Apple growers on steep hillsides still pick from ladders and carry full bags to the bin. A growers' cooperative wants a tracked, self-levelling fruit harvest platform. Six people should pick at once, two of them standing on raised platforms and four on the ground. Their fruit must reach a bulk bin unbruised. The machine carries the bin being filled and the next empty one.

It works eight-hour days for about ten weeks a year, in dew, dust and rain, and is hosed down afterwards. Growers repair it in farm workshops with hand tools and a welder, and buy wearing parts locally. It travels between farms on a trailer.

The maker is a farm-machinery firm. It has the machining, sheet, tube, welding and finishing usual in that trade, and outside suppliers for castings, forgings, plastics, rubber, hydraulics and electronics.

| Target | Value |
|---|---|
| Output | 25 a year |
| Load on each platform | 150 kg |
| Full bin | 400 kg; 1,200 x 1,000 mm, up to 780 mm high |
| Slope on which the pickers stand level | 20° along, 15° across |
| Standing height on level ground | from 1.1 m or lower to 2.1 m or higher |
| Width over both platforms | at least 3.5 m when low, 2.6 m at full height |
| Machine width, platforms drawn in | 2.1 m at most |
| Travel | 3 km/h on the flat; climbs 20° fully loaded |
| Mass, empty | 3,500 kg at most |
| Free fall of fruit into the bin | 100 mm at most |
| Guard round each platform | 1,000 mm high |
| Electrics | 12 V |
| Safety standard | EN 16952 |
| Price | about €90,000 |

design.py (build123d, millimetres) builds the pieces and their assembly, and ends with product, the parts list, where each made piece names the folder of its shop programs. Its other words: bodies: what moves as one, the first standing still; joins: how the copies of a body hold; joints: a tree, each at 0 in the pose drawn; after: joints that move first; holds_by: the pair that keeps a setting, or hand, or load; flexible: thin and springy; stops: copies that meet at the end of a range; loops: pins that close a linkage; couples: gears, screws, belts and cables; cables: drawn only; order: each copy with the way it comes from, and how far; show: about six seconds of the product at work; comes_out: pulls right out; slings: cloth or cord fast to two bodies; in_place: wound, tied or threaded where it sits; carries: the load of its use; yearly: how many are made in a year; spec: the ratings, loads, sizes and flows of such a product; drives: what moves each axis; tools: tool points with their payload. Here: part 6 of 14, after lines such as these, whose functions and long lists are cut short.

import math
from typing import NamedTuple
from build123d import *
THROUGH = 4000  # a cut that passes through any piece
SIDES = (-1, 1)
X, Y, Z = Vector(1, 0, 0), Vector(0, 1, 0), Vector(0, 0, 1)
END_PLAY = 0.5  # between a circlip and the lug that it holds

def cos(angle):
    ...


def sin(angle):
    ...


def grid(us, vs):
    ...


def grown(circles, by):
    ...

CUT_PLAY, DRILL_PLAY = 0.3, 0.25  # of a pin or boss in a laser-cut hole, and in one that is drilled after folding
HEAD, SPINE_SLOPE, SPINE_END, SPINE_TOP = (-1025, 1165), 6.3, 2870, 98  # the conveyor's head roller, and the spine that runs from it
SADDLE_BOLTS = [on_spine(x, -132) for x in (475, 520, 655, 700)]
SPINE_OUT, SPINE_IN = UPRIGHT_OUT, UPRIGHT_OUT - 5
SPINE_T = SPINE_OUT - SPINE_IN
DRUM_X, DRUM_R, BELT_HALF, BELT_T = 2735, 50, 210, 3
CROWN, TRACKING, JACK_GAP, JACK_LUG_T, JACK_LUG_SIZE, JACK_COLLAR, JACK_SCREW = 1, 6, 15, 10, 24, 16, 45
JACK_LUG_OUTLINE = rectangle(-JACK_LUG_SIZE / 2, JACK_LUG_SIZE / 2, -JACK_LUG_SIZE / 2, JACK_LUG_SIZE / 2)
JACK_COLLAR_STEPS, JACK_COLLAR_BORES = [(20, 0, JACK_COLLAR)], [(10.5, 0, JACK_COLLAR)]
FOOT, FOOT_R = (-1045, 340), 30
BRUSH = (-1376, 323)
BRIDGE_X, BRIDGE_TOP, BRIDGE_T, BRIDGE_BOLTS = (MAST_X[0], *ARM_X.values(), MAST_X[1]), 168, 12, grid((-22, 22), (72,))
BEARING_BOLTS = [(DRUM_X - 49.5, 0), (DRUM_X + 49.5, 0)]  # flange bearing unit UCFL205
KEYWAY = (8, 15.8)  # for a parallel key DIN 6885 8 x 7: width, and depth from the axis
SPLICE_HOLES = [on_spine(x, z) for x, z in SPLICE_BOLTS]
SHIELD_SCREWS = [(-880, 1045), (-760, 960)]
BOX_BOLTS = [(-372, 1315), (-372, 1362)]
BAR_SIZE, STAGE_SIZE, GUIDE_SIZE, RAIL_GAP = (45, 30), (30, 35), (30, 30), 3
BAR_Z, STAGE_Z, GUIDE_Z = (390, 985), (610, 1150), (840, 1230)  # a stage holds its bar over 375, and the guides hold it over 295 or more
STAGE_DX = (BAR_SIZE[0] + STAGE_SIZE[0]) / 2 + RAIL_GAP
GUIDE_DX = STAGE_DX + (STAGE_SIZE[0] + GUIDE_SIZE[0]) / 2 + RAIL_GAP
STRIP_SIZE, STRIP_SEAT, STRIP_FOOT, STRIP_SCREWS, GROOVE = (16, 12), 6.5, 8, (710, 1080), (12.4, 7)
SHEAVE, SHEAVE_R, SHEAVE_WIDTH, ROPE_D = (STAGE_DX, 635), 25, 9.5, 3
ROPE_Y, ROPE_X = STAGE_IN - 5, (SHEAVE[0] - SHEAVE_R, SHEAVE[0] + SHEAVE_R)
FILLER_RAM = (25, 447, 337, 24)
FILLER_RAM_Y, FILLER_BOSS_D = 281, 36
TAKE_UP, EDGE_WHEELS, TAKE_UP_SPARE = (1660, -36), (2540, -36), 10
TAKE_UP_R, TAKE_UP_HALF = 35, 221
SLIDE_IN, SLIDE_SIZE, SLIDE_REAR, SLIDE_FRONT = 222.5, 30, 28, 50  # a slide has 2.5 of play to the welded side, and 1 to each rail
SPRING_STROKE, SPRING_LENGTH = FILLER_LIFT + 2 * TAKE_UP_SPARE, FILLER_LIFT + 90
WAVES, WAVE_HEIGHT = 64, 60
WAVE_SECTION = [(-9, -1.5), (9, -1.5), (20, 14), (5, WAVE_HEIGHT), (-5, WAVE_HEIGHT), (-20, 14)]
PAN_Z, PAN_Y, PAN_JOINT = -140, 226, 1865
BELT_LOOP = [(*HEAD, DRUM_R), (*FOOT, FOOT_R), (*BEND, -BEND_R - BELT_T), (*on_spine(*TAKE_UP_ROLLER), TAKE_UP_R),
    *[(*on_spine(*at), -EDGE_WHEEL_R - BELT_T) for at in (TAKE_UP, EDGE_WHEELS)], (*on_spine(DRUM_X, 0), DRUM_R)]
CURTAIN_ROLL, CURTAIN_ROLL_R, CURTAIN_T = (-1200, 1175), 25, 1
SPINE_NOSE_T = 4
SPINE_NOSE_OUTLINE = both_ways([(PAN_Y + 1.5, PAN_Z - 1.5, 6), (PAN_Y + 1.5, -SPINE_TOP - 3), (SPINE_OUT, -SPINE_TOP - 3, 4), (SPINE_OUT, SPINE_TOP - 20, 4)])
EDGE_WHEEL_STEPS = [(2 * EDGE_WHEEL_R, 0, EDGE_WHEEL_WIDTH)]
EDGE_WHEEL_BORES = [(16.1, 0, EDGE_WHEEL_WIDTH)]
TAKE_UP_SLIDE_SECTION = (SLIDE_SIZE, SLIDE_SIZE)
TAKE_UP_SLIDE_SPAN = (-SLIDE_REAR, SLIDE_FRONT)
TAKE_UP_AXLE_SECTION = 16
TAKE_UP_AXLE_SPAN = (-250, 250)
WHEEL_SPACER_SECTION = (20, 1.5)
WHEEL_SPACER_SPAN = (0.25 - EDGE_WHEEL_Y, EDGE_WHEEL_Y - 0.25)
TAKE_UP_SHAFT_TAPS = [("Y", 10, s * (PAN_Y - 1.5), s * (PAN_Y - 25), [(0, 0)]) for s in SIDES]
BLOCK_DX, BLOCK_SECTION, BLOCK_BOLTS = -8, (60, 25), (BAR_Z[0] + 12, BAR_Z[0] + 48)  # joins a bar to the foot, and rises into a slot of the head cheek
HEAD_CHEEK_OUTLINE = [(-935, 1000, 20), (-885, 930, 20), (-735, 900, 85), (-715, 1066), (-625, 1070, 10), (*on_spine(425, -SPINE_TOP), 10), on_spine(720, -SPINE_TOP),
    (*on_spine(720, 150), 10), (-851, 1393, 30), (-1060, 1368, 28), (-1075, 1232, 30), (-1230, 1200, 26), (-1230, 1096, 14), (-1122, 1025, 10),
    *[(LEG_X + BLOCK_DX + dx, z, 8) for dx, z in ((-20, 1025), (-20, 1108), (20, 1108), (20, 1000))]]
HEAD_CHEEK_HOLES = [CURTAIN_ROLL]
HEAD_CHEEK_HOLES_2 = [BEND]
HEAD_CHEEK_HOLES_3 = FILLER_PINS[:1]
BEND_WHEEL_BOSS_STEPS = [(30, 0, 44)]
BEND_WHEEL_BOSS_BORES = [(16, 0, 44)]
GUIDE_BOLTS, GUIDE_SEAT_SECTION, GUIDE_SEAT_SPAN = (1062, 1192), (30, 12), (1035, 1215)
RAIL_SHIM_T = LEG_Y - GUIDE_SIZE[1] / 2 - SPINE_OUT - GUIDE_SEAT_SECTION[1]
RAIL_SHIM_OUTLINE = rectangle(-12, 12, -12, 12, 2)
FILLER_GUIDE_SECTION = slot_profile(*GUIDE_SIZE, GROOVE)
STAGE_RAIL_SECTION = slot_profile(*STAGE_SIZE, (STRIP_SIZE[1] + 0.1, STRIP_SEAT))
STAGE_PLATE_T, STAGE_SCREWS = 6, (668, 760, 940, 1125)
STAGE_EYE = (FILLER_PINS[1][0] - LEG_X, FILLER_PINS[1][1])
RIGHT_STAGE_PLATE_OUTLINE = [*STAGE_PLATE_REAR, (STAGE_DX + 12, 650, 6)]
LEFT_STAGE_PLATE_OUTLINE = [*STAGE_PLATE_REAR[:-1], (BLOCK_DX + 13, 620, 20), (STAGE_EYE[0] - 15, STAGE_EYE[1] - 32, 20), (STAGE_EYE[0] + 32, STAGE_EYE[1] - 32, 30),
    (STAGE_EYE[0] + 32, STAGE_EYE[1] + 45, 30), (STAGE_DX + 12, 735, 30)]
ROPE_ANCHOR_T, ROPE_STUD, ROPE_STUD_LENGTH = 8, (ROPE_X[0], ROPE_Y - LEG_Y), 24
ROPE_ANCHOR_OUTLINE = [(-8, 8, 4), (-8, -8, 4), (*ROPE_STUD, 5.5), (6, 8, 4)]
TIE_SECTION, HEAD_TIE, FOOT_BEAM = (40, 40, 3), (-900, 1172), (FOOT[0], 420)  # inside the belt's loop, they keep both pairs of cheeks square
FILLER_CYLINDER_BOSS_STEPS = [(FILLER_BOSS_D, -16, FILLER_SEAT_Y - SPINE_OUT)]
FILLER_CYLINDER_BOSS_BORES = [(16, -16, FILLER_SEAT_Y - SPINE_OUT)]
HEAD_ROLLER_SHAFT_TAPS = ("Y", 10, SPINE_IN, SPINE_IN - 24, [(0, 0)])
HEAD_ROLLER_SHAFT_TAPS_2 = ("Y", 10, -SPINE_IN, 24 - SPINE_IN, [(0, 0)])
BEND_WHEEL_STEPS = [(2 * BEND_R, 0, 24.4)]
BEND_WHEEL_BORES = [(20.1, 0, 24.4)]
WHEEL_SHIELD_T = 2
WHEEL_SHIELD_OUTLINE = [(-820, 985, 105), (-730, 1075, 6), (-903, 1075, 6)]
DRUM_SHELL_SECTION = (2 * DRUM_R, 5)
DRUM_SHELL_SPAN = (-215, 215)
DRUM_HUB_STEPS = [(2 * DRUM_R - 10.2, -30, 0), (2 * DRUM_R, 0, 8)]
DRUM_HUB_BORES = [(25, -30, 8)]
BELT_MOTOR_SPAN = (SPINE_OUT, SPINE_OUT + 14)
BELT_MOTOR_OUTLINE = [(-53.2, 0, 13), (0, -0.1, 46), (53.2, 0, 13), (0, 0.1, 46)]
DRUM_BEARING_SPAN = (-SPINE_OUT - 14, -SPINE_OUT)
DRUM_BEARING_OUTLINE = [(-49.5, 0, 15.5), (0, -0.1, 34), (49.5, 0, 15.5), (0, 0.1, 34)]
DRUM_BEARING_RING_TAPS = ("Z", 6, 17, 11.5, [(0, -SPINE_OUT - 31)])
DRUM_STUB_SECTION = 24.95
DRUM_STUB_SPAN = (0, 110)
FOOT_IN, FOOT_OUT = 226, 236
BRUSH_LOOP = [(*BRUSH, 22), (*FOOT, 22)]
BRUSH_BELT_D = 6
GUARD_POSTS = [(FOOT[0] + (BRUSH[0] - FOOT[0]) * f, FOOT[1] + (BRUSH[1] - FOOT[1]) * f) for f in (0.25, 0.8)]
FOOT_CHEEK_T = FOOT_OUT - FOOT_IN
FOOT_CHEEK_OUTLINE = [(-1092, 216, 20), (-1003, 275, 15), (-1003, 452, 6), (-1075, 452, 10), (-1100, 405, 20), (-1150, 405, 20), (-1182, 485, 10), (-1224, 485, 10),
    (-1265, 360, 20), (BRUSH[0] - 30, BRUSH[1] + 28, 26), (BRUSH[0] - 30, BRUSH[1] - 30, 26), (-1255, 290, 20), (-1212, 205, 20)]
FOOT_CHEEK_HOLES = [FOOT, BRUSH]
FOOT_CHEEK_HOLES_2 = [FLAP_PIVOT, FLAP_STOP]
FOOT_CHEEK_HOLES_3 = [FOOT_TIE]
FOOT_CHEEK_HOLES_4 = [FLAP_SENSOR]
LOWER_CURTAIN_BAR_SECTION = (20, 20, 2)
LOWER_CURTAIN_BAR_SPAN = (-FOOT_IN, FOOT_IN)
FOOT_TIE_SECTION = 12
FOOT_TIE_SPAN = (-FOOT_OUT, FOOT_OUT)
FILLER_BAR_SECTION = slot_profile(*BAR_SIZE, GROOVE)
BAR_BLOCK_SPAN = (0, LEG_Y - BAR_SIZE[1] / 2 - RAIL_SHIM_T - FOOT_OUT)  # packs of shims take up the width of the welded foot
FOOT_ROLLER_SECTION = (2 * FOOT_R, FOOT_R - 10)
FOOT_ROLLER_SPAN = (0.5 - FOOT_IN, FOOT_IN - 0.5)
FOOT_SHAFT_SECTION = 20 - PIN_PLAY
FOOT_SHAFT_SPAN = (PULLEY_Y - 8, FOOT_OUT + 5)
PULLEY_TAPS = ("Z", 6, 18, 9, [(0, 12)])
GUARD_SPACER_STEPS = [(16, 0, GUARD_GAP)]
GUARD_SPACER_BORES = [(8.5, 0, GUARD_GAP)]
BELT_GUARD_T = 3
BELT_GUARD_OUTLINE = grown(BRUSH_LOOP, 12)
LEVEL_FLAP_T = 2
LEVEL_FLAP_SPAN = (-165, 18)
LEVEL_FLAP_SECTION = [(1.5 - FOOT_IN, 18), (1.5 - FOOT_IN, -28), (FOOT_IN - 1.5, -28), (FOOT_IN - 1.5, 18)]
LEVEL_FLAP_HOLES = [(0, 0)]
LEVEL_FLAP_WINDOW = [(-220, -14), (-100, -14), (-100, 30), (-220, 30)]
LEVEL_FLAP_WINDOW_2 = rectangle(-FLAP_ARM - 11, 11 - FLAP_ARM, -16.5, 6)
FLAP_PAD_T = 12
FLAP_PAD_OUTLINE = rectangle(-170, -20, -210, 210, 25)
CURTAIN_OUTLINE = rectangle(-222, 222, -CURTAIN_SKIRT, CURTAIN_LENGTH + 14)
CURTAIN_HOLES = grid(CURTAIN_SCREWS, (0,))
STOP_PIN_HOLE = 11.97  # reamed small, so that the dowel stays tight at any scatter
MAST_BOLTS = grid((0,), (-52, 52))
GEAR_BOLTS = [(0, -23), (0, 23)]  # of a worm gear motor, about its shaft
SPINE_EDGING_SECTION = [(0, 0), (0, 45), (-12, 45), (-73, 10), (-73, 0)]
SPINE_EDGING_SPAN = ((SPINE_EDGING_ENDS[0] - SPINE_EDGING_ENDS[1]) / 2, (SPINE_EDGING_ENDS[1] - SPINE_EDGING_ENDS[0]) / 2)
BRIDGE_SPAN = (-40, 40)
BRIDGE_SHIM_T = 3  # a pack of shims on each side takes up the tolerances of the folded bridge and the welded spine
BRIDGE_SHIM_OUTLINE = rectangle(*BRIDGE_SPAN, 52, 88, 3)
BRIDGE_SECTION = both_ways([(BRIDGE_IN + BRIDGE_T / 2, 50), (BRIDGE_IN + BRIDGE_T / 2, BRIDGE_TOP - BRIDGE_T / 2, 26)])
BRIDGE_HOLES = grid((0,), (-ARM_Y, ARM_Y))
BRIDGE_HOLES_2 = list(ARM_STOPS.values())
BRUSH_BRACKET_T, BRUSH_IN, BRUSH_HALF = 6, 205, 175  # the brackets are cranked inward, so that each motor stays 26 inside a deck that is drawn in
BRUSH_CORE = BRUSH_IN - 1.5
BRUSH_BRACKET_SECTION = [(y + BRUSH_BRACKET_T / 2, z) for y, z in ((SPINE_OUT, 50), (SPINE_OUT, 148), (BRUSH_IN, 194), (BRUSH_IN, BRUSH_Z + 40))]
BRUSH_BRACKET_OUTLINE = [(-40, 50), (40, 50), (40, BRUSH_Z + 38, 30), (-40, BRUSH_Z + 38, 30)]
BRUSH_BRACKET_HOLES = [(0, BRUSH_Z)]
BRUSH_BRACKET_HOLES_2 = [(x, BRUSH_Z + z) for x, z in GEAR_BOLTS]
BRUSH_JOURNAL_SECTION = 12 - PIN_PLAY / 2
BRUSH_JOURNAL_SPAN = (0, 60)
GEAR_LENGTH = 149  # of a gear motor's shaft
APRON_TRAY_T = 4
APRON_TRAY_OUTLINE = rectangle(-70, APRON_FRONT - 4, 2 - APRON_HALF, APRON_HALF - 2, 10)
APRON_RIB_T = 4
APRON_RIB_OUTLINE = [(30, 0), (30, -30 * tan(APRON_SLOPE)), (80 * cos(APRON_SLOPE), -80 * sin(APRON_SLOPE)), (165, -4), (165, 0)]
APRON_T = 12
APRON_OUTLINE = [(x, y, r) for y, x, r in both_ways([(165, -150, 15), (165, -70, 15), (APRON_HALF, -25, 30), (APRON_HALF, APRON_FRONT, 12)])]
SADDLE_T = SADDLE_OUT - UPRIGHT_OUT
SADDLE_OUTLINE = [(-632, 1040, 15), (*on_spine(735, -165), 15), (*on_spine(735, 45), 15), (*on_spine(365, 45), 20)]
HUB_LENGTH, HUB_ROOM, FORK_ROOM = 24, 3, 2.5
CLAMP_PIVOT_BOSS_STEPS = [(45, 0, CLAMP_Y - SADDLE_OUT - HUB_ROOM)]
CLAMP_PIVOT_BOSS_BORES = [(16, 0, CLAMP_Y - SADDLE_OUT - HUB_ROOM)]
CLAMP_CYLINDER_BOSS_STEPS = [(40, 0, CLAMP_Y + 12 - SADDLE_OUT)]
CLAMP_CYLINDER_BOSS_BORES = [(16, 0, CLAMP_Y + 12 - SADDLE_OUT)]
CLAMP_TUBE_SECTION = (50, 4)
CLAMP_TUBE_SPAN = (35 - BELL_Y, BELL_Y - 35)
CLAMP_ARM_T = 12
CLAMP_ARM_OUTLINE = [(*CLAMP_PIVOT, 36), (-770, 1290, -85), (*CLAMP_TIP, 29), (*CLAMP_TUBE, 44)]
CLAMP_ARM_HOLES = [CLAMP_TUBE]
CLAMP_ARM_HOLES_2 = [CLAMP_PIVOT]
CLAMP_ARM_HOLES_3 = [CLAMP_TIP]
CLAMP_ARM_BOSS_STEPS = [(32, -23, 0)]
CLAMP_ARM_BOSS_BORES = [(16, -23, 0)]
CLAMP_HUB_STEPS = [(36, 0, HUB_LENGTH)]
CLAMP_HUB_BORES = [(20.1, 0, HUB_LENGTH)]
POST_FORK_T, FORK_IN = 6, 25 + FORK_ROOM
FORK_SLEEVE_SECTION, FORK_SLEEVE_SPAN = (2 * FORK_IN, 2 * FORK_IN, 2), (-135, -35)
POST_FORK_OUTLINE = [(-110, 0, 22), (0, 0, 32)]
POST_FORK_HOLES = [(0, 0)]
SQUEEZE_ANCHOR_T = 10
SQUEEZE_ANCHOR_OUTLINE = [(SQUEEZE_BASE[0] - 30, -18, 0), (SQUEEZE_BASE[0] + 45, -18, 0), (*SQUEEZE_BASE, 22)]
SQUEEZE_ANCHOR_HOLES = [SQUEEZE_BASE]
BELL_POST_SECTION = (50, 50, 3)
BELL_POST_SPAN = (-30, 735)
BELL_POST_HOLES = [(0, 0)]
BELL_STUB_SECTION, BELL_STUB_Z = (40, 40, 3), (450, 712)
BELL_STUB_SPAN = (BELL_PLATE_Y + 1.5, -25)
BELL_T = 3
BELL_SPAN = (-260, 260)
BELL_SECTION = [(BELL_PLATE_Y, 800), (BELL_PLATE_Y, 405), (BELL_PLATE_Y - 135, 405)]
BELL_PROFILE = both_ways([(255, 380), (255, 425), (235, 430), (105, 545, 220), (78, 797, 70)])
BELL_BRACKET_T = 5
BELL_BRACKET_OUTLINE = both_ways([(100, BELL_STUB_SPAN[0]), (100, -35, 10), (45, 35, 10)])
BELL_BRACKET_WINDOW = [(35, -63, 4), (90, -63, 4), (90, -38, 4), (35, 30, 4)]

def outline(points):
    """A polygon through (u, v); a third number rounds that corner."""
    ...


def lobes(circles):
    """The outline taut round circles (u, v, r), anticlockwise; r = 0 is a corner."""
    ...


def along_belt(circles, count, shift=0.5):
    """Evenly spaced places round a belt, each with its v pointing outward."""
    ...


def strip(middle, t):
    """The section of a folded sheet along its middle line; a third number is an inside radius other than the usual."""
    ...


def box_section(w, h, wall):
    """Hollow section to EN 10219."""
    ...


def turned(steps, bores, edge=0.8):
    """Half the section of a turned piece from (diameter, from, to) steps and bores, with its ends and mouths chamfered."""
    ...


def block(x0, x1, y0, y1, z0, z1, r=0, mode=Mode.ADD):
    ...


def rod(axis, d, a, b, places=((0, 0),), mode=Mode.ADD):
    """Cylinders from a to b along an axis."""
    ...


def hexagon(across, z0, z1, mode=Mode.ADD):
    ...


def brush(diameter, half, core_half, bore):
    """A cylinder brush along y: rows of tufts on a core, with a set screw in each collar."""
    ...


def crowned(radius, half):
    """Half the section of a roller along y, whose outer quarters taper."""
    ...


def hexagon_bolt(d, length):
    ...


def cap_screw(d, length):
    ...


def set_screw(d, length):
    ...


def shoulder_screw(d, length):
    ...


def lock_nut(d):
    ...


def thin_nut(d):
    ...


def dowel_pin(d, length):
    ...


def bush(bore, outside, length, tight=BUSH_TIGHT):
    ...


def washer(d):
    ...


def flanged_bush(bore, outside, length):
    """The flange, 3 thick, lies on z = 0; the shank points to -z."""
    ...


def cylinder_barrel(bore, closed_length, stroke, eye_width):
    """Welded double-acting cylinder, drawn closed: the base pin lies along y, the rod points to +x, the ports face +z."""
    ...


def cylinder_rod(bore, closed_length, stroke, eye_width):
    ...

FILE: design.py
def make_spine_nose():
    with BuildPart() as part:
        with BuildSketch(Plane.YZ):
            add(outline(SPINE_NOSE_OUTLINE))
        extrude(amount=SPINE_NOSE_T / 2, both=True)
    return part.part


def make_edge_wheel():
    """Runs on the belt's edge, beside the waves."""
    with BuildPart() as part:
        with BuildSketch(Plane.XZ):
            add(turned(EDGE_WHEEL_STEPS, EDGE_WHEEL_BORES))
        revolve(axis=Axis.Z)
    return part.part


def make_nut_m8():
    return lock_nut(8)


def make_take_up_shaft():
    with BuildPart() as part:
        rod("Y", 20, 1.5 - PAN_Y, PAN_Y - 1.5)
        rod("Y", 30, -8, 8)
        for taps in TAKE_UP_SHAFT_TAPS:
            rod(*taps, mode=Mode.SUBTRACT)
    return part.part


def make_jack_lug():
    """Takes a jack screw that steers the belt."""
    with BuildPart() as part:
        with BuildSketch(Plane.XY):
            add(outline(JACK_LUG_OUTLINE))
            Circle(8 / 2, mode=Mode.SUBTRACT)
        extrude(amount=JACK_LUG_T / 2, both=True)
    return part.part


def make_jack_collar():
    with BuildPart() as part:
        with BuildSketch(Plane.XZ):
            add(turned(JACK_COLLAR_STEPS, JACK_COLLAR_BORES))
        revolve(axis=Axis.Z)
    return part.part


def make_bolt_m8x45():
    return hexagon_bolt(8, 45)


def make_take_up_roller():
    with BuildPart() as part:
        revolve(crowned(TAKE_UP_R, TAKE_UP_HALF), Axis.Y)
        rod("Y", 20.1, -TAKE_UP_HALF, TAKE_UP_HALF, mode=Mode.SUBTRACT)
        rod("Y", 30.2, -8.1, 8.1, mode=Mode.SUBTRACT)
    return part.part


def make_take_up_slide():
    """Carries one end of the axle of the sliding edge wheels."""
    with BuildPart() as part:
        with BuildSketch(Plane.YZ.offset(TAKE_UP_SLIDE_SPAN[0])):
            Rectangle(*TAKE_UP_SLIDE_SECTION)
        extrude(amount=TAKE_UP_SLIDE_SPAN[1] - TAKE_UP_SLIDE_SPAN[0])
        rod("Y", TAKE_UP_AXLE_SECTION + DRILL_PLAY, -SLIDE_SIZE / 2, SLIDE_SIZE / 2, mode=Mode.SUBTRACT)
        rod("X", 8, SLIDE_FRONT - 22, SLIDE_FRONT, mode=Mode.SUBTRACT)
        rod("X", 8, -SLIDE_REAR, 0, mode=Mode.SUBTRACT)
    return part.part


def make_take_up_axle():
    """Ties the two slides together; the waves' tips pass 5 from its spacer."""
    with BuildPart() as part:
        with BuildSketch(Plane.ZX.offset(TAKE_UP_AXLE_SPAN[0])):
            Circle(TAKE_UP_AXLE_SECTION / 2)
        extrude(amount=TAKE_UP_AXLE_SPAN[1] - TAKE_UP_AXLE_SPAN[0])
    return part.part


def make_wheel_spacer():
    """Keeps the sliding edge wheels outside the waves."""
    with BuildPart() as part:
        with BuildSketch(Plane.ZX.offset(WHEEL_SPACER_SPAN[0])):
            Circle(WHEEL_SPACER_SECTION[0] / 2)
            Circle(WHEEL_SPACER_SECTION[0] / 2 - WHEEL_SPACER_SECTION[1], mode=Mode.SUBTRACT)
        extrude(amount=WHEEL_SPACER_SPAN[1] - WHEEL_SPACER_SPAN[0])
    return part.part


def make_gas_spring_tube():
    """The pair keeps 500 N in the belt, with which the drum pulls 300 N; the laden belt needs about 120 N."""
    with BuildPart() as part:
        rod("X", 22, 0, SPRING_STROKE + 53)
        rod("X", 8, -22, 0)
        rod("X", 18, 10, SPRING_STROKE + 30, mode=Mode.SUBTRACT)
        rod("X", 10.1, 10, SPRING_STROKE + 53, mode=Mode.SUBTRACT)
    return part.part


def make_gas_spring_rod():
    with BuildPart() as part:
        rod("X", 17.9, 10 + TAKE_UP_SPARE, 30 + TAKE_UP_SPARE)
        rod("X", 10, 10 + TAKE_UP_SPARE, SPRING_LENGTH)
        rod("X", 8, SPRING_LENGTH, SPRING_LENGTH + 16)
    return part.part


def make_head_cheek():
    """Side of the filler's head."""
    with BuildPart() as part:
        with BuildSketch(Plane.XZ):
            add(outline(HEAD_CHEEK_OUTLINE))
            with Locations(*HEAD_CHEEK_HOLES):
                Circle(11 / 2, mode=Mode.SUBTRACT)
            with Locations(HEAD):
                SlotOverall(11 + 2 * TRACKING, 11, mode=Mode.SUBTRACT)
            with Locations(*SPLICE_HOLES):
                Circle(17.5 / 2, mode=Mode.SUBTRACT)
            with Locations(*SHIELD_SCREWS):
                Circle(5 / 2, mode=Mode.SUBTRACT)
            with Locations(*BOX_BOLTS):
                Circle(9 / 2, mode=Mode.SUBTRACT)
            with Locations(*HEAD_CHEEK_HOLES_2):
                Circle((30 + CUT_PLAY) / 2, mode=Mode.SUBTRACT)
            with Locations(*HEAD_CHEEK_HOLES_3):
                Circle((FILLER_BOSS_D + CUT_PLAY) / 2, mode=Mode.SUBTRACT)
        extrude(amount=SPINE_T / 2, both=True)
    return part.part


def make_bend_wheel_boss():
    with BuildPart() as part:
        with BuildSketch(Plane.XZ):
            add(turned(BEND_WHEEL_BOSS_STEPS, BEND_WHEEL_BOSS_BORES))
        revolve(axis=Axis.Z)
    return part.part


def make_filler_guide():
    """Fixed rail of the telescope."""
    with BuildPart() as part:
        with BuildSketch(Plane.XY.offset(GUIDE_Z[0])):
            add(outline(FILLER_GUIDE_SECTION))
        extrude(amount=GUIDE_Z[1] - GUIDE_Z[0])
        rod("Y", 11, -GUIDE_SIZE[1], GUIDE_SIZE[1], grid((0,), GUIDE_BOLTS), Mode.SUBTRACT)
    return part.part


def make_head_tie():
    """Ties the head cheeks."""
    with BuildPart() as part:
        with BuildSketch(Plane.ZX):
            add(box_section(*TIE_SECTION))
        extrude(amount=SPINE_IN, both=True)
    return part.part


def make_guide_seat():
    """Carries a guide; the rope's stud is screwed into the foot of the front one."""
    with BuildPart() as part:
        with BuildSketch(Plane.XY.offset(GUIDE_SEAT_SPAN[0])):
            Rectangle(*GUIDE_SEAT_SECTION)
        extrude(amount=GUIDE_SEAT_SPAN[1] - GUIDE_SEAT_SPAN[0])
        rod("Y", 8, -GUIDE_SEAT_SECTION[1], GUIDE_SEAT_SECTION[1], grid((0,), GUIDE_BOLTS), Mode.SUBTRACT)
        rod("Z", 5, GUIDE_SEAT_SPAN[0], GUIDE_SEAT_SPAN[0] + 16, [(ROPE_X[1] - GUIDE_DX, 0)], Mode.SUBTRACT)
    return part.part


def make_rail_shim():
    with BuildPart() as part:
        with BuildSketch(Plane.XZ):
            add(outline(RAIL_SHIM_OUTLINE))
            Circle(9 / 2, mode=Mode.SUBTRACT)
        extrude(amount=RAIL_SHIM_T / 2, both=True)
    return part.part


def make_stage_rail():
    """Middle rail of the telescope."""
    with BuildPart() as part:
        with BuildSketch(Plane.XY.offset(STAGE_Z[0])):
            add(outline(STAGE_RAIL_SECTION))
        extrude(amount=STAGE_Z[1] - STAGE_Z[0])
        rod("X", 5, -STAGE_SIZE[0], STAGE_SIZE[0], grid((0,), STRIP_SCREWS), Mode.SUBTRACT)
        rod("Y", 6, -STAGE_SIZE[1], STAGE_SIZE[1], grid((0,), STAGE_SCREWS), Mode.SUBTRACT)
        rod("Y", 10, -STAGE_SIZE[1], STAGE_SIZE[1], [(0, SHEAVE[1])], Mode.SUBTRACT)
    return part.part


def make_wear_strip():
    """Its back lies at x = 0."""
    with BuildPart() as part:
        block(0, STRIP_SIZE[0], -STRIP_SIZE[1] / 2, STRIP_SIZE[1] / 2, *STAGE_Z)
        rod("X", 5.5, 0, STRIP_SIZE[0], grid((0,), STRIP_SCREWS), Mode.SUBTRACT)
        rod("X", 9, STRIP_FOOT, STRIP_SIZE[0], grid((0,), STRIP_SCREWS), Mode.SUBTRACT)
    return part.part


def make_right_stage_plate():
    """Ties the two rails of a stage."""
    with BuildPart() as part:
        with BuildSketch(Plane.XZ):
            add(outline(RIGHT_STAGE_PLATE_OUTLINE))
            with Locations(*grid((-STAGE_DX, STAGE_DX), STAGE_SCREWS)):
                Circle(6.6 / 2, mode=Mode.SUBTRACT)
        extrude(amount=STAGE_PLATE_T / 2, both=True)
    return part.part


def make_left_stage_plate():
    """Ties the two rails of a stage; the cylinder pulls on its ear."""
    with BuildPart() as part:
        with BuildSketch(Plane.XZ):
            add(outline(LEFT_STAGE_PLATE_OUTLINE))
            with Locations(*grid((-STAGE_DX, STAGE_DX), STAGE_SCREWS)):
                Circle(6.6 / 2, mode=Mode.SUBTRACT)
            with Locations(STAGE_EYE):
                Circle((FILLER_BOSS_D + CUT_PLAY) / 2, mode=Mode.SUBTRACT)
        extrude(amount=STAGE_PLATE_T / 2, both=True)
    return part.part


def make_rope_sheave():
    with BuildPart() as part:
        rod("Z", 2 * SHEAVE_R + ROPE_D + 2, -SHEAVE_WIDTH / 2, SHEAVE_WIDTH / 2)
        with BuildSketch(Plane.XZ):
            with Locations((SHEAVE_R + ROPE_D, 0)):
                SlotOverall(3 * ROPE_D, ROPE_D + 0.4)
        revolve(axis=Axis.Z, mode=Mode.SUBTRACT)
        rod("Z", 12.1, -SHEAVE_WIDTH, SHEAVE_WIDTH, mode=Mode.SUBTRACT)
    return part.part


def make_rope_stud():
    """Swaged end of a rope; it is screwed in with thread lock."""
    with BuildPart() as part:
        rod("Z", 5, 0, 8)
        rod("Z", 6, -ROPE_STUD_LENGTH, 0)
    return part.part


def make_rope_anchor():
    """Holds the rope on the top of a bar."""
    with BuildPart() as part:
        with BuildSketch(Plane.XY):
            add(lobes(ROPE_ANCHOR_OUTLINE))
            Circle(9 / 2, mode=Mode.SUBTRACT)
            with Locations(ROPE_STUD):
                Circle(5 / 2, mode=Mode.SUBTRACT)
        extrude(amount=ROPE_ANCHOR_T / 2, both=True)
    return part.part


def make_washer_m8():
    return washer(8)


def make_filler_cylinder_boss():
    with BuildPart() as part:
        with BuildSketch(Plane.XZ):
            add(turned(FILLER_CYLINDER_BOSS_STEPS, FILLER_CYLINDER_BOSS_BORES))
        revolve(axis=Axis.Z)
    return part.part


def make_head_roller_shaft():
    with BuildPart() as part:
        rod("Y", 20, -SPINE_IN, SPINE_IN)
        rod("Y", 40, -8, 8)
        rod(*HEAD_ROLLER_SHAFT_TAPS, mode=Mode.SUBTRACT)
        rod(*HEAD_ROLLER_SHAFT_TAPS_2, mode=Mode.SUBTRACT)
    return part.part


def make_head_roller():
    with BuildPart() as part:
        revolve(crowned(DRUM_R, 225), Axis.Y)
        rod("Y", 20.1, -225, 225, mode=Mode.SUBTRACT)
        rod("Y", 40.2, -8.1, 8.1, mode=Mode.SUBTRACT)
    return part.part


def make_curtain_roller_shaft():
    with BuildPart() as part:
        rod("Y", 20, -SPINE_IN, SPINE_IN)
        rod("Y", 30, -10, 10)
        rod(*HEAD_ROLLER_SHAFT_TAPS, mode=Mode.SUBTRACT)
        rod(*HEAD_ROLLER_SHAFT_TAPS_2, mode=Mode.SUBTRACT)
    return part.part


def make_curtain_roller():
    """The spring inside winds up the cloth that the rising filler frees."""
    with BuildPart() as part:
        rod("Y", 2 * CURTAIN_ROLL_R, -235, 235)
        rod("Y", 20.1, -235, 235, mode=Mode.SUBTRACT)
        rod("Y", 30.2, -10.1, 10.1, mode=Mode.SUBTRACT)
    return part.part


def make_bend_wheel():
    """Runs on the belt's edge, beside the waves."""
    with BuildPart() as part:
        with BuildSketch(Plane.XZ):
            add(turned(BEND_WHEEL_STEPS, BEND_WHEEL_BORES))
        revolve(axis=Axis.Z)
    return part.part


def make_wheel_shield():
    """Cover over a bend wheel's hub, round below and with two corners at the top."""
    with BuildPart() as part:
        with BuildSketch(Plane.XZ):
            add(lobes(WHEEL_SHIELD_OUTLINE))
            with Locations(*SHIELD_SCREWS):
                Circle(5.5 / 2, mode=Mode.SUBTRACT)
        extrude(amount=WHEEL_SHIELD_T / 2, both=True)
    return part.part


def make_shoulder_screw_20x25():
    return shoulder_screw(20, 25)


def make_drum_shell():
    with BuildPart() as part:
        with BuildSketch(Plane.ZX.offset(DRUM_SHELL_SPAN[0])):
            Circle(DRUM_SHELL_SECTION[0] / 2)
            Circle(DRUM_SHELL_SECTION[0] / 2 - DRUM_SHELL_SECTION[1], mode=Mode.SUBTRACT)
        extrude(amount=DRUM_SHELL_SPAN[1] - DRUM_SHELL_SPAN[0])
        rod("X", 11, 40, DRUM_R, [(-200, 0), (200, 0)], mode=Mode.SUBTRACT)  # for the key of the hubs' set screws
    return part.part


def make_drum_hub():
    with BuildPart() as part:
        with BuildSketch(Plane.XZ):
            add(turned(DRUM_HUB_STEPS, DRUM_HUB_BORES))
        revolve(axis=Axis.Z)
        rod("X", 10, -DRUM_R, 0, [(0, -15)], mode=Mode.SUBTRACT)
        block(0, KEYWAY[1], -KEYWAY[0] / 2, KEYWAY[0] / 2, -30, 8, mode=Mode.SUBTRACT)
    return part.part


def make_belt_motor():
    with BuildPart() as part:
        with BuildSketch(Plane.XZ.offset(-BELT_MOTOR_SPAN[1])):
            add(lobes(BELT_MOTOR_OUTLINE))
        extrude(amount=BELT_MOTOR_SPAN[1] - BELT_MOTOR_SPAN[0])
        rod("Y", 82.55, SPINE_OUT - 4, SPINE_OUT)
        rod("Y", 78, SPINE_OUT, SPINE_OUT + 135)
        block(-25, 25, SPINE_OUT + 25, SPINE_OUT + 75, -52, 0, 3)
        rod("Y", 13.5, SPINE_OUT, SPINE_OUT + 14, [(-53.2, 0), (53.2, 0)], mode=Mode.SUBTRACT)
        rod("Y", 25.1, SPINE_OUT - 4, SPINE_OUT + 40, mode=Mode.SUBTRACT)
        rod("Y", 50.2, SPINE_OUT + 19.9, SPINE_OUT + 60.1, mode=Mode.SUBTRACT)
    return part.part


def make_belt_motor_shaft():
    with BuildPart() as part:
        rod("Y", 24.95, 187, SPINE_OUT + 20)
        rod("Y", 50, SPINE_OUT + 20, SPINE_OUT + 60)
        block(-KEYWAY[0] / 2, KEYWAY[0] / 2, 189, 221, -13, -8.5, mode=Mode.SUBTRACT)
    return part.part


def make_key():
    with BuildPart() as part:
        block(0.01 - KEYWAY[0] / 2, KEYWAY[0] / 2 - 0.01, 189, 221, -15.5, -8.5)
    return part.part

def make_drum_bearing():
    with BuildPart() as part:
        with BuildSketch(Plane.XZ.offset(-DRUM_BEARING_SPAN[1])):
            add(lobes(DRUM_BEARING_OUTLINE))
        extrude(amount=DRUM_BEARING_SPAN[1] - DRUM_BEARING_SPAN[0])
        rod("Y", 64, -SPINE_OUT - 27, -SPINE_OUT)
        rod("Y", 16, -SPINE_OUT - 14, -SPINE_OUT, [(x - DRUM_X, z) for x, z in BEARING_BOLTS], mode=Mode.SUBTRACT)
        rod("Y", 34.1, -SPINE_OUT - 27, -SPINE_OUT, mode=Mode.SUBTRACT)
        rod("Y", 44.2, -SPINE_OUT - 20.1, -SPINE_OUT - 7.9, mode=Mode.SUBTRACT)
    return part.part


def make_drum_bearing_ring():
    with BuildPart() as part:
        rod("Y", 34, -SPINE_OUT - 35.8, -SPINE_OUT - 1.7)
        rod("Y", 44, -SPINE_OUT - 20, -SPINE_OUT - 8)
        rod("Y", 25, -SPINE_OUT - 35.8, -SPINE_OUT, mode=Mode.SUBTRACT)
        rod(*DRUM_BEARING_RING_TAPS, mode=Mode.SUBTRACT)
    return part.part


def make_drum_stub():
    with BuildPart() as part:
        with BuildSketch(Plane.XY.offset(DRUM_STUB_SPAN[0])):
            Circle(DRUM_STUB_SECTION / 2)
        extrude(amount=DRUM_STUB_SPAN[1] - DRUM_STUB_SPAN[0])
    return part.part


def make_set_screw_m10x25():
    return set_screw(10, 25)


def make_washer_m12():
    return washer(12)


def make_foot_cheek():
    with BuildPart() as part:
        with BuildSketch(Plane.XZ):
            add(outline(FOOT_CHEEK_OUTLINE))
            with Locations(*FOOT_CHEEK_HOLES):
                Circle(23 / 2, mode=Mode.SUBTRACT)
            with Locations(*GUARD_POSTS):
                Circle(8 / 2, mode=Mode.SUBTRACT)
            with Locations(*FOOT_CHEEK_HOLES_2):
                Circle(10 / 2, mode=Mode.SUBTRACT)
            with Locations(*FOOT_CHEEK_HOLES_3):
                Circle(12.3 / 2, mode=Mode.SUBTRACT)
            with Locations(*FOOT_CHEEK_HOLES_4):
                Circle(12 / 2, mode=Mode.SUBTRACT)
        extrude(amount=FOOT_CHEEK_T / 2, both=True)
    return part.part


def make_foot_beam():
    """Ties the foot cheeks."""
    with BuildPart() as part:
        with BuildSketch(Plane.ZX):
            add(box_section(*TIE_SECTION))
        extrude(amount=FOOT_IN, both=True)
    return part.part


def make_bar_block():
    """Stands out from a foot cheek to its bar."""
    with BuildPart() as part:
        with BuildSketch(Plane.ZX):
            Rectangle(*BLOCK_SECTION)
        extrude(amount=BAR_BLOCK_SPAN[1])
        rod("Y", 8, BAR_BLOCK_SPAN[1] - 26, BAR_BLOCK_SPAN[1], [(0, z - BAR_Z[0] - BLOCK_SECTION[0] / 2) for z in BLOCK_BOLTS], Mode.SUBTRACT)
    return part.part


def make_lower_curtain_bar():
    with BuildPart() as part:
        with BuildSketch(Plane.ZX.offset(LOWER_CURTAIN_BAR_SPAN[0])):
            add(box_section(*LOWER_CURTAIN_BAR_SECTION))
        extrude(amount=LOWER_CURTAIN_BAR_SPAN[1] - LOWER_CURTAIN_BAR_SPAN[0])
        rod("X", 3.8, 8, 10, CURTAIN_HOLES, mode=Mode.SUBTRACT)
    return part.part


def make_foot_tie():
    with BuildPart() as part:
        with BuildSketch(Plane.ZX.offset(FOOT_TIE_SPAN[0])):
            Circle(FOOT_TIE_SECTION / 2)
        extrude(amount=FOOT_TIE_SPAN[1] - FOOT_TIE_SPAN[0])
    return part.part


def make_filler_bar():
    """Innermost rail of the telescope; it carries the foot."""
    with BuildPart() as part:
        with BuildSketch(Plane.XY.offset(BAR_Z[0])):
            add(outline(FILLER_BAR_SECTION))
        extrude(amount=BAR_Z[1] - BAR_Z[0])
        rod("Y", 9, -BAR_SIZE[1], BAR_SIZE[1], grid((BLOCK_DX,), BLOCK_BOLTS), Mode.SUBTRACT)
        rod("Z", 8, BAR_Z[1] - 20, BAR_Z[1], mode=Mode.SUBTRACT)
    return part.part


def make_flanged_bush_20x23x10():
    return flanged_bush(20, 23, 10)


def make_foot_roller():
    with BuildPart() as part:
        with BuildSketch(Plane.ZX.offset(FOOT_ROLLER_SPAN[0])):
            Circle(FOOT_ROLLER_SECTION[0] / 2)
            Circle(FOOT_ROLLER_SECTION[0] / 2 - FOOT_ROLLER_SECTION[1], mode=Mode.SUBTRACT)
        extrude(amount=FOOT_ROLLER_SPAN[1] - FOOT_ROLLER_SPAN[0])
        rod("Z", 8, 0, FOOT_R, [(0, 200)], mode=Mode.SUBTRACT)
    return part.part


def make_filler_brush():
    return brush(240, 215, FOOT_IN - 0.5, 20)


def make_foot_shaft():
    with BuildPart() as part:
        with BuildSketch(Plane.ZX.offset(FOOT_SHAFT_SPAN[0])):
            Circle(FOOT_SHAFT_SECTION / 2)
        extrude(amount=FOOT_SHAFT_SPAN[1] - FOOT_SHAFT_SPAN[0])
    return part.part


def make_pulley():
    with BuildPart() as part:
        rod("Y", 50, -8, 8)
        rod("Y", 36, -8, 16.5)
        with BuildSketch(Plane.XY):
            with Locations((25, 0)):
                Rectangle(6, 6.4)
        revolve(axis=Axis.Y, mode=Mode.SUBTRACT)
        rod("Y", 20, -8, 16.5, mode=Mode.SUBTRACT)
        rod(*PULLEY_TAPS, mode=Mode.SUBTRACT)
    return part.part


def make_set_screw_m8x12():
    return set_screw(8, 12)


def make_set_screw_m6x8():
    return set_screw(6, 8)


def make_brush_belt():
    """Crossed round belt: the brush's underside runs to the rear, and sweeps the fruit off the flap into the bin."""
    r, span = BRUSH_LOOP[0][2] + BRUSH_BELT_D / 2, math.dist(BRUSH, FOOT)
    lean = math.degrees(math.asin(2 * r / span))
    plane = Plane((BRUSH[0], 0, BRUSH[1]), x_dir=(FOOT[0] - BRUSH[0], 0, FOOT[1] - BRUSH[1]), z_dir=-Y)
    at = lambda u, v, w=0: plane.from_local_coords((u, v, w))
    meets = lambda end, t: at(end * span + (1 - 2 * end) * r * sin(lean), t * r * cos(lean))
    path = [Edge.make_three_point_arc(meets(end, -1), at(end * span - (1 - 2 * end) * r, 0), meets(end, 1)) for end in (0, 1)]
    for t in SIDES:  # the strands bow aside to pass each other
        heading = (meets(1, -t) - meets(0, t)).normalized()
        path.append(Edge.make_spline([meets(0, t), at(span / 2, 0, t * (BRUSH_BELT_D / 2 + 0.3)), meets(1, -t)], [heading, heading]))
    with BuildPart() as part:
        for edge in path:
            sweep(Face(Wire.make_circle(BRUSH_BELT_D / 2, Plane(edge @ 0, x_dir=Y, z_dir=edge % 0))), edge)
    return part.part


def make_guard_spacer():
    with BuildPart() as part:
        with BuildSketch(Plane.XZ):
            add(turned(GUARD_SPACER_STEPS, GUARD_SPACER_BORES))
        revolve(axis=Axis.Z)
    return part.part


def make_belt_guard():
    """Covers the brush's drive."""
    with BuildPart() as part:
        with BuildSketch(Plane.XZ):
            add(lobes(BELT_GUARD_OUTLINE))
            with Locations(*GUARD_POSTS):
                Circle(9 / 2, mode=Mode.SUBTRACT)
        extrude(amount=BELT_GUARD_T / 2, both=True)
    return part.part


def make_level_flap():
    """The fruit rolls off over it; the rising fill lifts it."""
    with BuildPart() as part:
        with BuildSketch(Plane.YZ.offset(LEVEL_FLAP_SPAN[0])):
            add(strip(LEVEL_FLAP_SECTION, LEVEL_FLAP_T))
        extrude(amount=LEVEL_FLAP_SPAN[1] - LEVEL_FLAP_SPAN[0])
        with BuildSketch(Plane.XZ):
            with Locations(*LEVEL_FLAP_HOLES):
                Circle(12.3 / 2)
            add(outline(LEVEL_FLAP_WINDOW))
            add(outline(LEVEL_FLAP_WINDOW_2))  # window round the stop screw
        extrude(amount=THROUGH, both=True, mode=Mode.SUBTRACT)
    return part.part


def make_flap_pad():
    """Foam mat on the flap."""
    with BuildPart() as part:
        with BuildSketch(Plane.XY):
            add(outline(FLAP_PAD_OUTLINE))
        extrude(amount=FLAP_PAD_T / 2, both=True)
    return part.part


def make_level_sensor():
    """Sees the flap rise."""
    with BuildPart() as part:
        rod("Z", 12, -9.5, 22)
        hexagon(17, 0, 4)
        rod("Z", 10, 22, 36)
    return part.part


def make_shoulder_screw_12x3():
    return shoulder_screw(12, 3)


def make_thin_nut_m10():
    return thin_nut(10)


def make_wave_belt():
    with BuildPart() as part:
        extrude(Plane.XZ * lobes(grown(BELT_LOOP, BELT_T)), amount=BELT_HALF, both=True)
        extrude(Plane.XZ * lobes(BELT_LOOP), amount=BELT_HALF, both=True, mode=Mode.SUBTRACT)
        add([Solid.extrude(Plane.XZ.location * at * Pos(0, 0, 172) * outline(WAVE_SECTION), Y * 344) for at in along_belt(grown(BELT_LOOP, BELT_T), WAVES, 0.3)])
    return part.part


def make_filler_cylinder_barrel():
    return cylinder_barrel(*FILLER_RAM)


def make_filler_cylinder_rod():
    return cylinder_rod(*FILLER_RAM)


def make_curtain():
    """Coated cloth that keeps the fruit on the descending waves; its roller holds it taut as the filler rises."""
    with BuildPart() as part:
        with BuildSketch(Plane.YZ):
            add(outline(CURTAIN_OUTLINE))
            with Locations(*CURTAIN_HOLES):
                Circle(5.3 / 2, mode=Mode.SUBTRACT)
        extrude(amount=CURTAIN_T / 2, both=True)
    return part.part


def make_spine_edging():
    """Closed-cell rim that covers the flange and the belt's bare edge, and sheds the fruit on to the waves."""
    with BuildPart() as part:
        with BuildSketch(Plane.YZ.offset(SPINE_EDGING_SPAN[0])):
            add(outline(SPINE_EDGING_SECTION))
        extrude(amount=SPINE_EDGING_SPAN[1] - SPINE_EDGING_SPAN[0])
    return part.part


def make_bridge():
    """Spans the belt, and carries two arms or a mast."""
    with BuildPart() as part:
        with BuildSketch(Plane.YZ.offset(BRIDGE_SPAN[0])):
            add(strip(BRIDGE_SECTION, BRIDGE_T))
        extrude(amount=BRIDGE_SPAN[1] - BRIDGE_SPAN[0])
        with BuildSketch(Plane.XZ):
            with Locations(*BRIDGE_BOLTS):
                Circle(13.5 / 2)
        extrude(amount=THROUGH, both=True, mode=Mode.SUBTRACT)
        with BuildSketch(Plane.XY):
            with Locations(*BRIDGE_HOLES):
                Circle(16.25 / 2)
            with Locations(*MAST_BOLTS):
                Circle(10 / 2)
            with Locations(*BRIDGE_HOLES_2):
                Circle(STOP_PIN_HOLE / 2)
        extrude(amount=THROUGH, both=True, mode=Mode.SUBTRACT)
    return part.part


def make_bridge_shim():
    with BuildPart() as part:
        with BuildSketch(Plane.XZ):
            add(outline(BRIDGE_SHIM_OUTLINE))
            with Locations(*BRIDGE_BOLTS):
                Circle(13.5 / 2, mode=Mode.SUBTRACT)
        extrude(amount=BRIDGE_SHIM_T / 2, both=True)
    return part.part


def make_apron_tray():
    """Carries an apron over its bridge."""
    with BuildPart() as part:
        with BuildSketch(Plane.XY):
            add(outline(APRON_TRAY_OUTLINE))
        extrude(amount=APRON_TRAY_T / 2, both=True)
    return part.part


def make_apron_rib():
    """Gives the tray its slope."""
    with BuildPart() as part:
        with BuildSketch(Plane.XZ):
            add(outline(APRON_RIB_OUTLINE))
        extrude(amount=APRON_RIB_T / 2, both=True)
    return part.part


def make_apron():
    """Closed-cell cushion under the heads of two arms; its soft tail gives way to the fruit that passes below."""
    with BuildPart() as part:
        with BuildSketch(Plane.XY):
            add(outline(APRON_OUTLINE))
        extrude(amount=APRON_T / 2, both=True)
    return part.part


def make_dowel_pin_12x24():
    return dowel_pin(12, 24)


def make_brush_bracket():
    with BuildPart() as part:
        with BuildSketch(Plane.YZ):
            add(strip(BRUSH_BRACKET_SECTION, BRUSH_BRACKET_T))
        extrude(amount=BRUSH_BRACKET_OUTLINE[1][0], both=True)
        with BuildSketch(Plane.XZ):
            add(outline(BRUSH_BRACKET_OUTLINE))
            with Locations(*BRIDGE_BOLTS):
                Circle(13.5 / 2, mode=Mode.SUBTRACT)
            with Locations(*BRUSH_BRACKET_HOLES):
                Circle(14 / 2, mode=Mode.SUBTRACT)
            with Locations(*BRUSH_BRACKET_HOLES_2):
                Circle(6 / 2, mode=Mode.SUBTRACT)
        extrude(amount=THROUGH, both=True, mode=Mode.INTERSECT)
    return part.part


def make_spine_brush():
    return brush(190, BRUSH_HALF, BRUSH_CORE, 12)


def make_bush_12x14x6():
    return bush(12, 14, 6)


def make_brush_journal():
    with BuildPart() as part:
        with BuildSketch(Plane.XY.offset(BRUSH_JOURNAL_SPAN[0])):
            Circle(BRUSH_JOURNAL_SECTION / 2)
        extrude(amount=BRUSH_JOURNAL_SPAN[1] - BRUSH_JOURNAL_SPAN[0])
    return part.part


def make_gear_motor():
    """Its shaft points to -z, and its can lies along x."""
    with BuildPart() as part:
        rod("Z", 62, 0, 14)
        block(-34, 34, -34, 34, 12, 58, 6)
        rod("X", 44, 30, 70, [(0, 40)])
        rod("X", 62, 66, 215, [(0, 44)])
        rod("X", 40, 215, 224, [(0, 44)])
        rod("Z", 6.6, 0, 58, GEAR_BOLTS, mode=Mode.SUBTRACT)
        rod("Z", 12.1, 0, 20, mode=Mode.SUBTRACT)
        rod("Z", 30.2, 19.9, 40.1, mode=Mode.SUBTRACT)
    return part.part


def make_gear_motor_shaft():
    with BuildPart() as part:
        rod("Z", 11.98, -GEAR_LENGTH, 20)
        rod("Z", 30, 20, 40)
        for z, t in grid((-12, -71), SIDES):  # flats for the set screw of a brush or roller
            block(-6, 6, 6 * t - 1, 6 * t + 1, z - 5.5, z + 5.5, mode=Mode.SUBTRACT)
    return part.part


def make_cap_screw_m6x65():
    return cap_screw(6, 65)


def make_saddle():
    """Joins spine and head to an upright, and carries the clamp's pivot."""
    with BuildPart() as part:
        with BuildSketch(Plane.XZ):
            add(outline(SADDLE_OUTLINE))
            with Locations(*SADDLE_BOLTS, *SPLICE_HOLES):
                Circle(17.5 / 2, mode=Mode.SUBTRACT)
        extrude(amount=SADDLE_T / 2, both=True)
    return part.part


def make_clamp_pivot_boss():
    with BuildPart() as part:
        with BuildSketch(Plane.XZ):
            add(turned(CLAMP_PIVOT_BOSS_STEPS, CLAMP_PIVOT_BOSS_BORES))
        revolve(axis=Axis.Z)
    return part.part


def make_clamp_cylinder_boss():
    with BuildPart() as part:
        with BuildSketch(Plane.XZ):
            add(turned(CLAMP_CYLINDER_BOSS_STEPS, CLAMP_CYLINDER_BOSS_BORES))
        revolve(axis=Axis.Z)
    return part.part


def make_clamp_tube():
    with BuildPart() as part:
        with BuildSketch(Plane.ZX.offset(CLAMP_TUBE_SPAN[0])):
            Circle(CLAMP_TUBE_SECTION[0] / 2)
            Circle(CLAMP_TUBE_SECTION[0] / 2 - CLAMP_TUBE_SECTION[1], mode=Mode.SUBTRACT)
        extrude(amount=CLAMP_TUBE_SPAN[1] - CLAMP_TUBE_SPAN[0])
    return part.part


def make_clamp_arm():
    with BuildPart() as part:
        with BuildSketch(Plane.XZ):
            add(lobes(CLAMP_ARM_OUTLINE))
            with Locations(*CLAMP_ARM_HOLES):
                Circle((50 + CUT_PLAY) / 2, mode=Mode.SUBTRACT)
            with Locations(*CLAMP_ARM_HOLES_2):
                Circle((36 + CUT_PLAY) / 2, mode=Mode.SUBTRACT)
            with Locations(*CLAMP_ARM_HOLES_3):
                Circle((32 + CUT_PLAY) / 2, mode=Mode.SUBTRACT)
        extrude(amount=CLAMP_ARM_T / 2, both=True)
    return part.part


def make_clamp_arm_boss():
    """Takes the screw of a cylinder's rod."""
    with BuildPart() as part:
        with BuildSketch(Plane.XZ):
            add(turned(CLAMP_ARM_BOSS_STEPS, CLAMP_ARM_BOSS_BORES))
        revolve(axis=Axis.Z)
    return part.part


def make_clamp_hub():
    with BuildPart() as part:
        with BuildSketch(Plane.XZ):
            add(turned(CLAMP_HUB_STEPS, CLAMP_HUB_BORES))
        revolve(axis=Axis.Z)
    return part.part


def make_post_fork():
    with BuildPart() as part:
        with BuildSketch(Plane.YZ):
            add(lobes(POST_FORK_OUTLINE))
            with Locations(*POST_FORK_HOLES):
                Circle(16.25 / 2, mode=Mode.SUBTRACT)
        extrude(amount=POST_FORK_T / 2, both=True)
    return part.part


def make_fork_sleeve():
    """Squares the end of the clamp's tube for the fork."""
    with BuildPart() as part:
        with BuildSketch(Plane.ZX.offset(FORK_SLEEVE_SPAN[0])):
            add(box_section(*FORK_SLEEVE_SECTION))
        extrude(amount=FORK_SLEEVE_SPAN[1] - FORK_SLEEVE_SPAN[0])
    return part.part


def make_shim_ring_16():
    return bush(16.1, 22, FORK_ROOM - END_PLAY, 0)


def make_shim_ring_20():
    return bush(20.1, 28, HUB_ROOM - END_PLAY, 0)


def make_squeeze_anchor():
    with BuildPart() as part:
        with BuildSketch(Plane.YZ):
            add(lobes(SQUEEZE_ANCHOR_OUTLINE))
            with Locations(*SQUEEZE_ANCHOR_HOLES):
                Circle((20 + CUT_PLAY) / 2, mode=Mode.SUBTRACT)
        extrude(amount=SQUEEZE_ANCHOR_T / 2, both=True)
    return part.part


def make_bell_post():
    with BuildPart() as part:
        with BuildSketch(Plane.XY.offset(BELL_POST_SPAN[0])):
            add(box_section(*BELL_POST_SECTION))
        extrude(amount=BELL_POST_SPAN[1] - BELL_POST_SPAN[0])
        with BuildSketch(Plane.YZ):
            with Locations(*BELL_POST_HOLES):
                Circle(16.25 / 2)
        extrude(amount=THROUGH, both=True, mode=Mode.SUBTRACT)
    return part.part


def make_bell_stub():
    with BuildPart() as part:
        with BuildSketch(Plane.ZX.offset(BELL_STUB_SPAN[0])):
            add(box_section(*BELL_STUB_SECTION))
        extrude(amount=BELL_STUB_SPAN[1] - BELL_STUB_SPAN[0])
    return part.part


def make_bell_bracket():
    """Open frame round the post that keeps a bell from twisting."""
    with BuildPart() as part:
        with BuildSketch(Plane.XY):
            add(outline(BELL_BRACKET_OUTLINE))
            for side in SIDES:
                add(outline([(side * x, y, r) for x, y, r in BELL_BRACKET_WINDOW][::side]), mode=Mode.SUBTRACT)
            RectangleRounded(BELL_POST_SECTION[0] + 0.5, BELL_POST_SECTION[1] + 0.5, 2 * BELL_POST_SECTION[2], mode=Mode.SUBTRACT)
        extrude(amount=BELL_BRACKET_T / 2, both=True)
    return part.part


def make_bell():
    """Bell-shaped jaw with a ledge that goes under the bin."""
    with BuildPart() as part:
        with BuildSketch(Plane.YZ.offset(BELL_SPAN[0])):
            add(strip(BELL_SECTION, BELL_T))
        extrude(amount=BELL_SPAN[1] - BELL_SPAN[0])
        with BuildSketch(Plane.XZ):
            add(outline(BELL_PROFILE))
        extrude(amount=THROUGH, both=True, mode=Mode.INTERSECT)
    return part.part
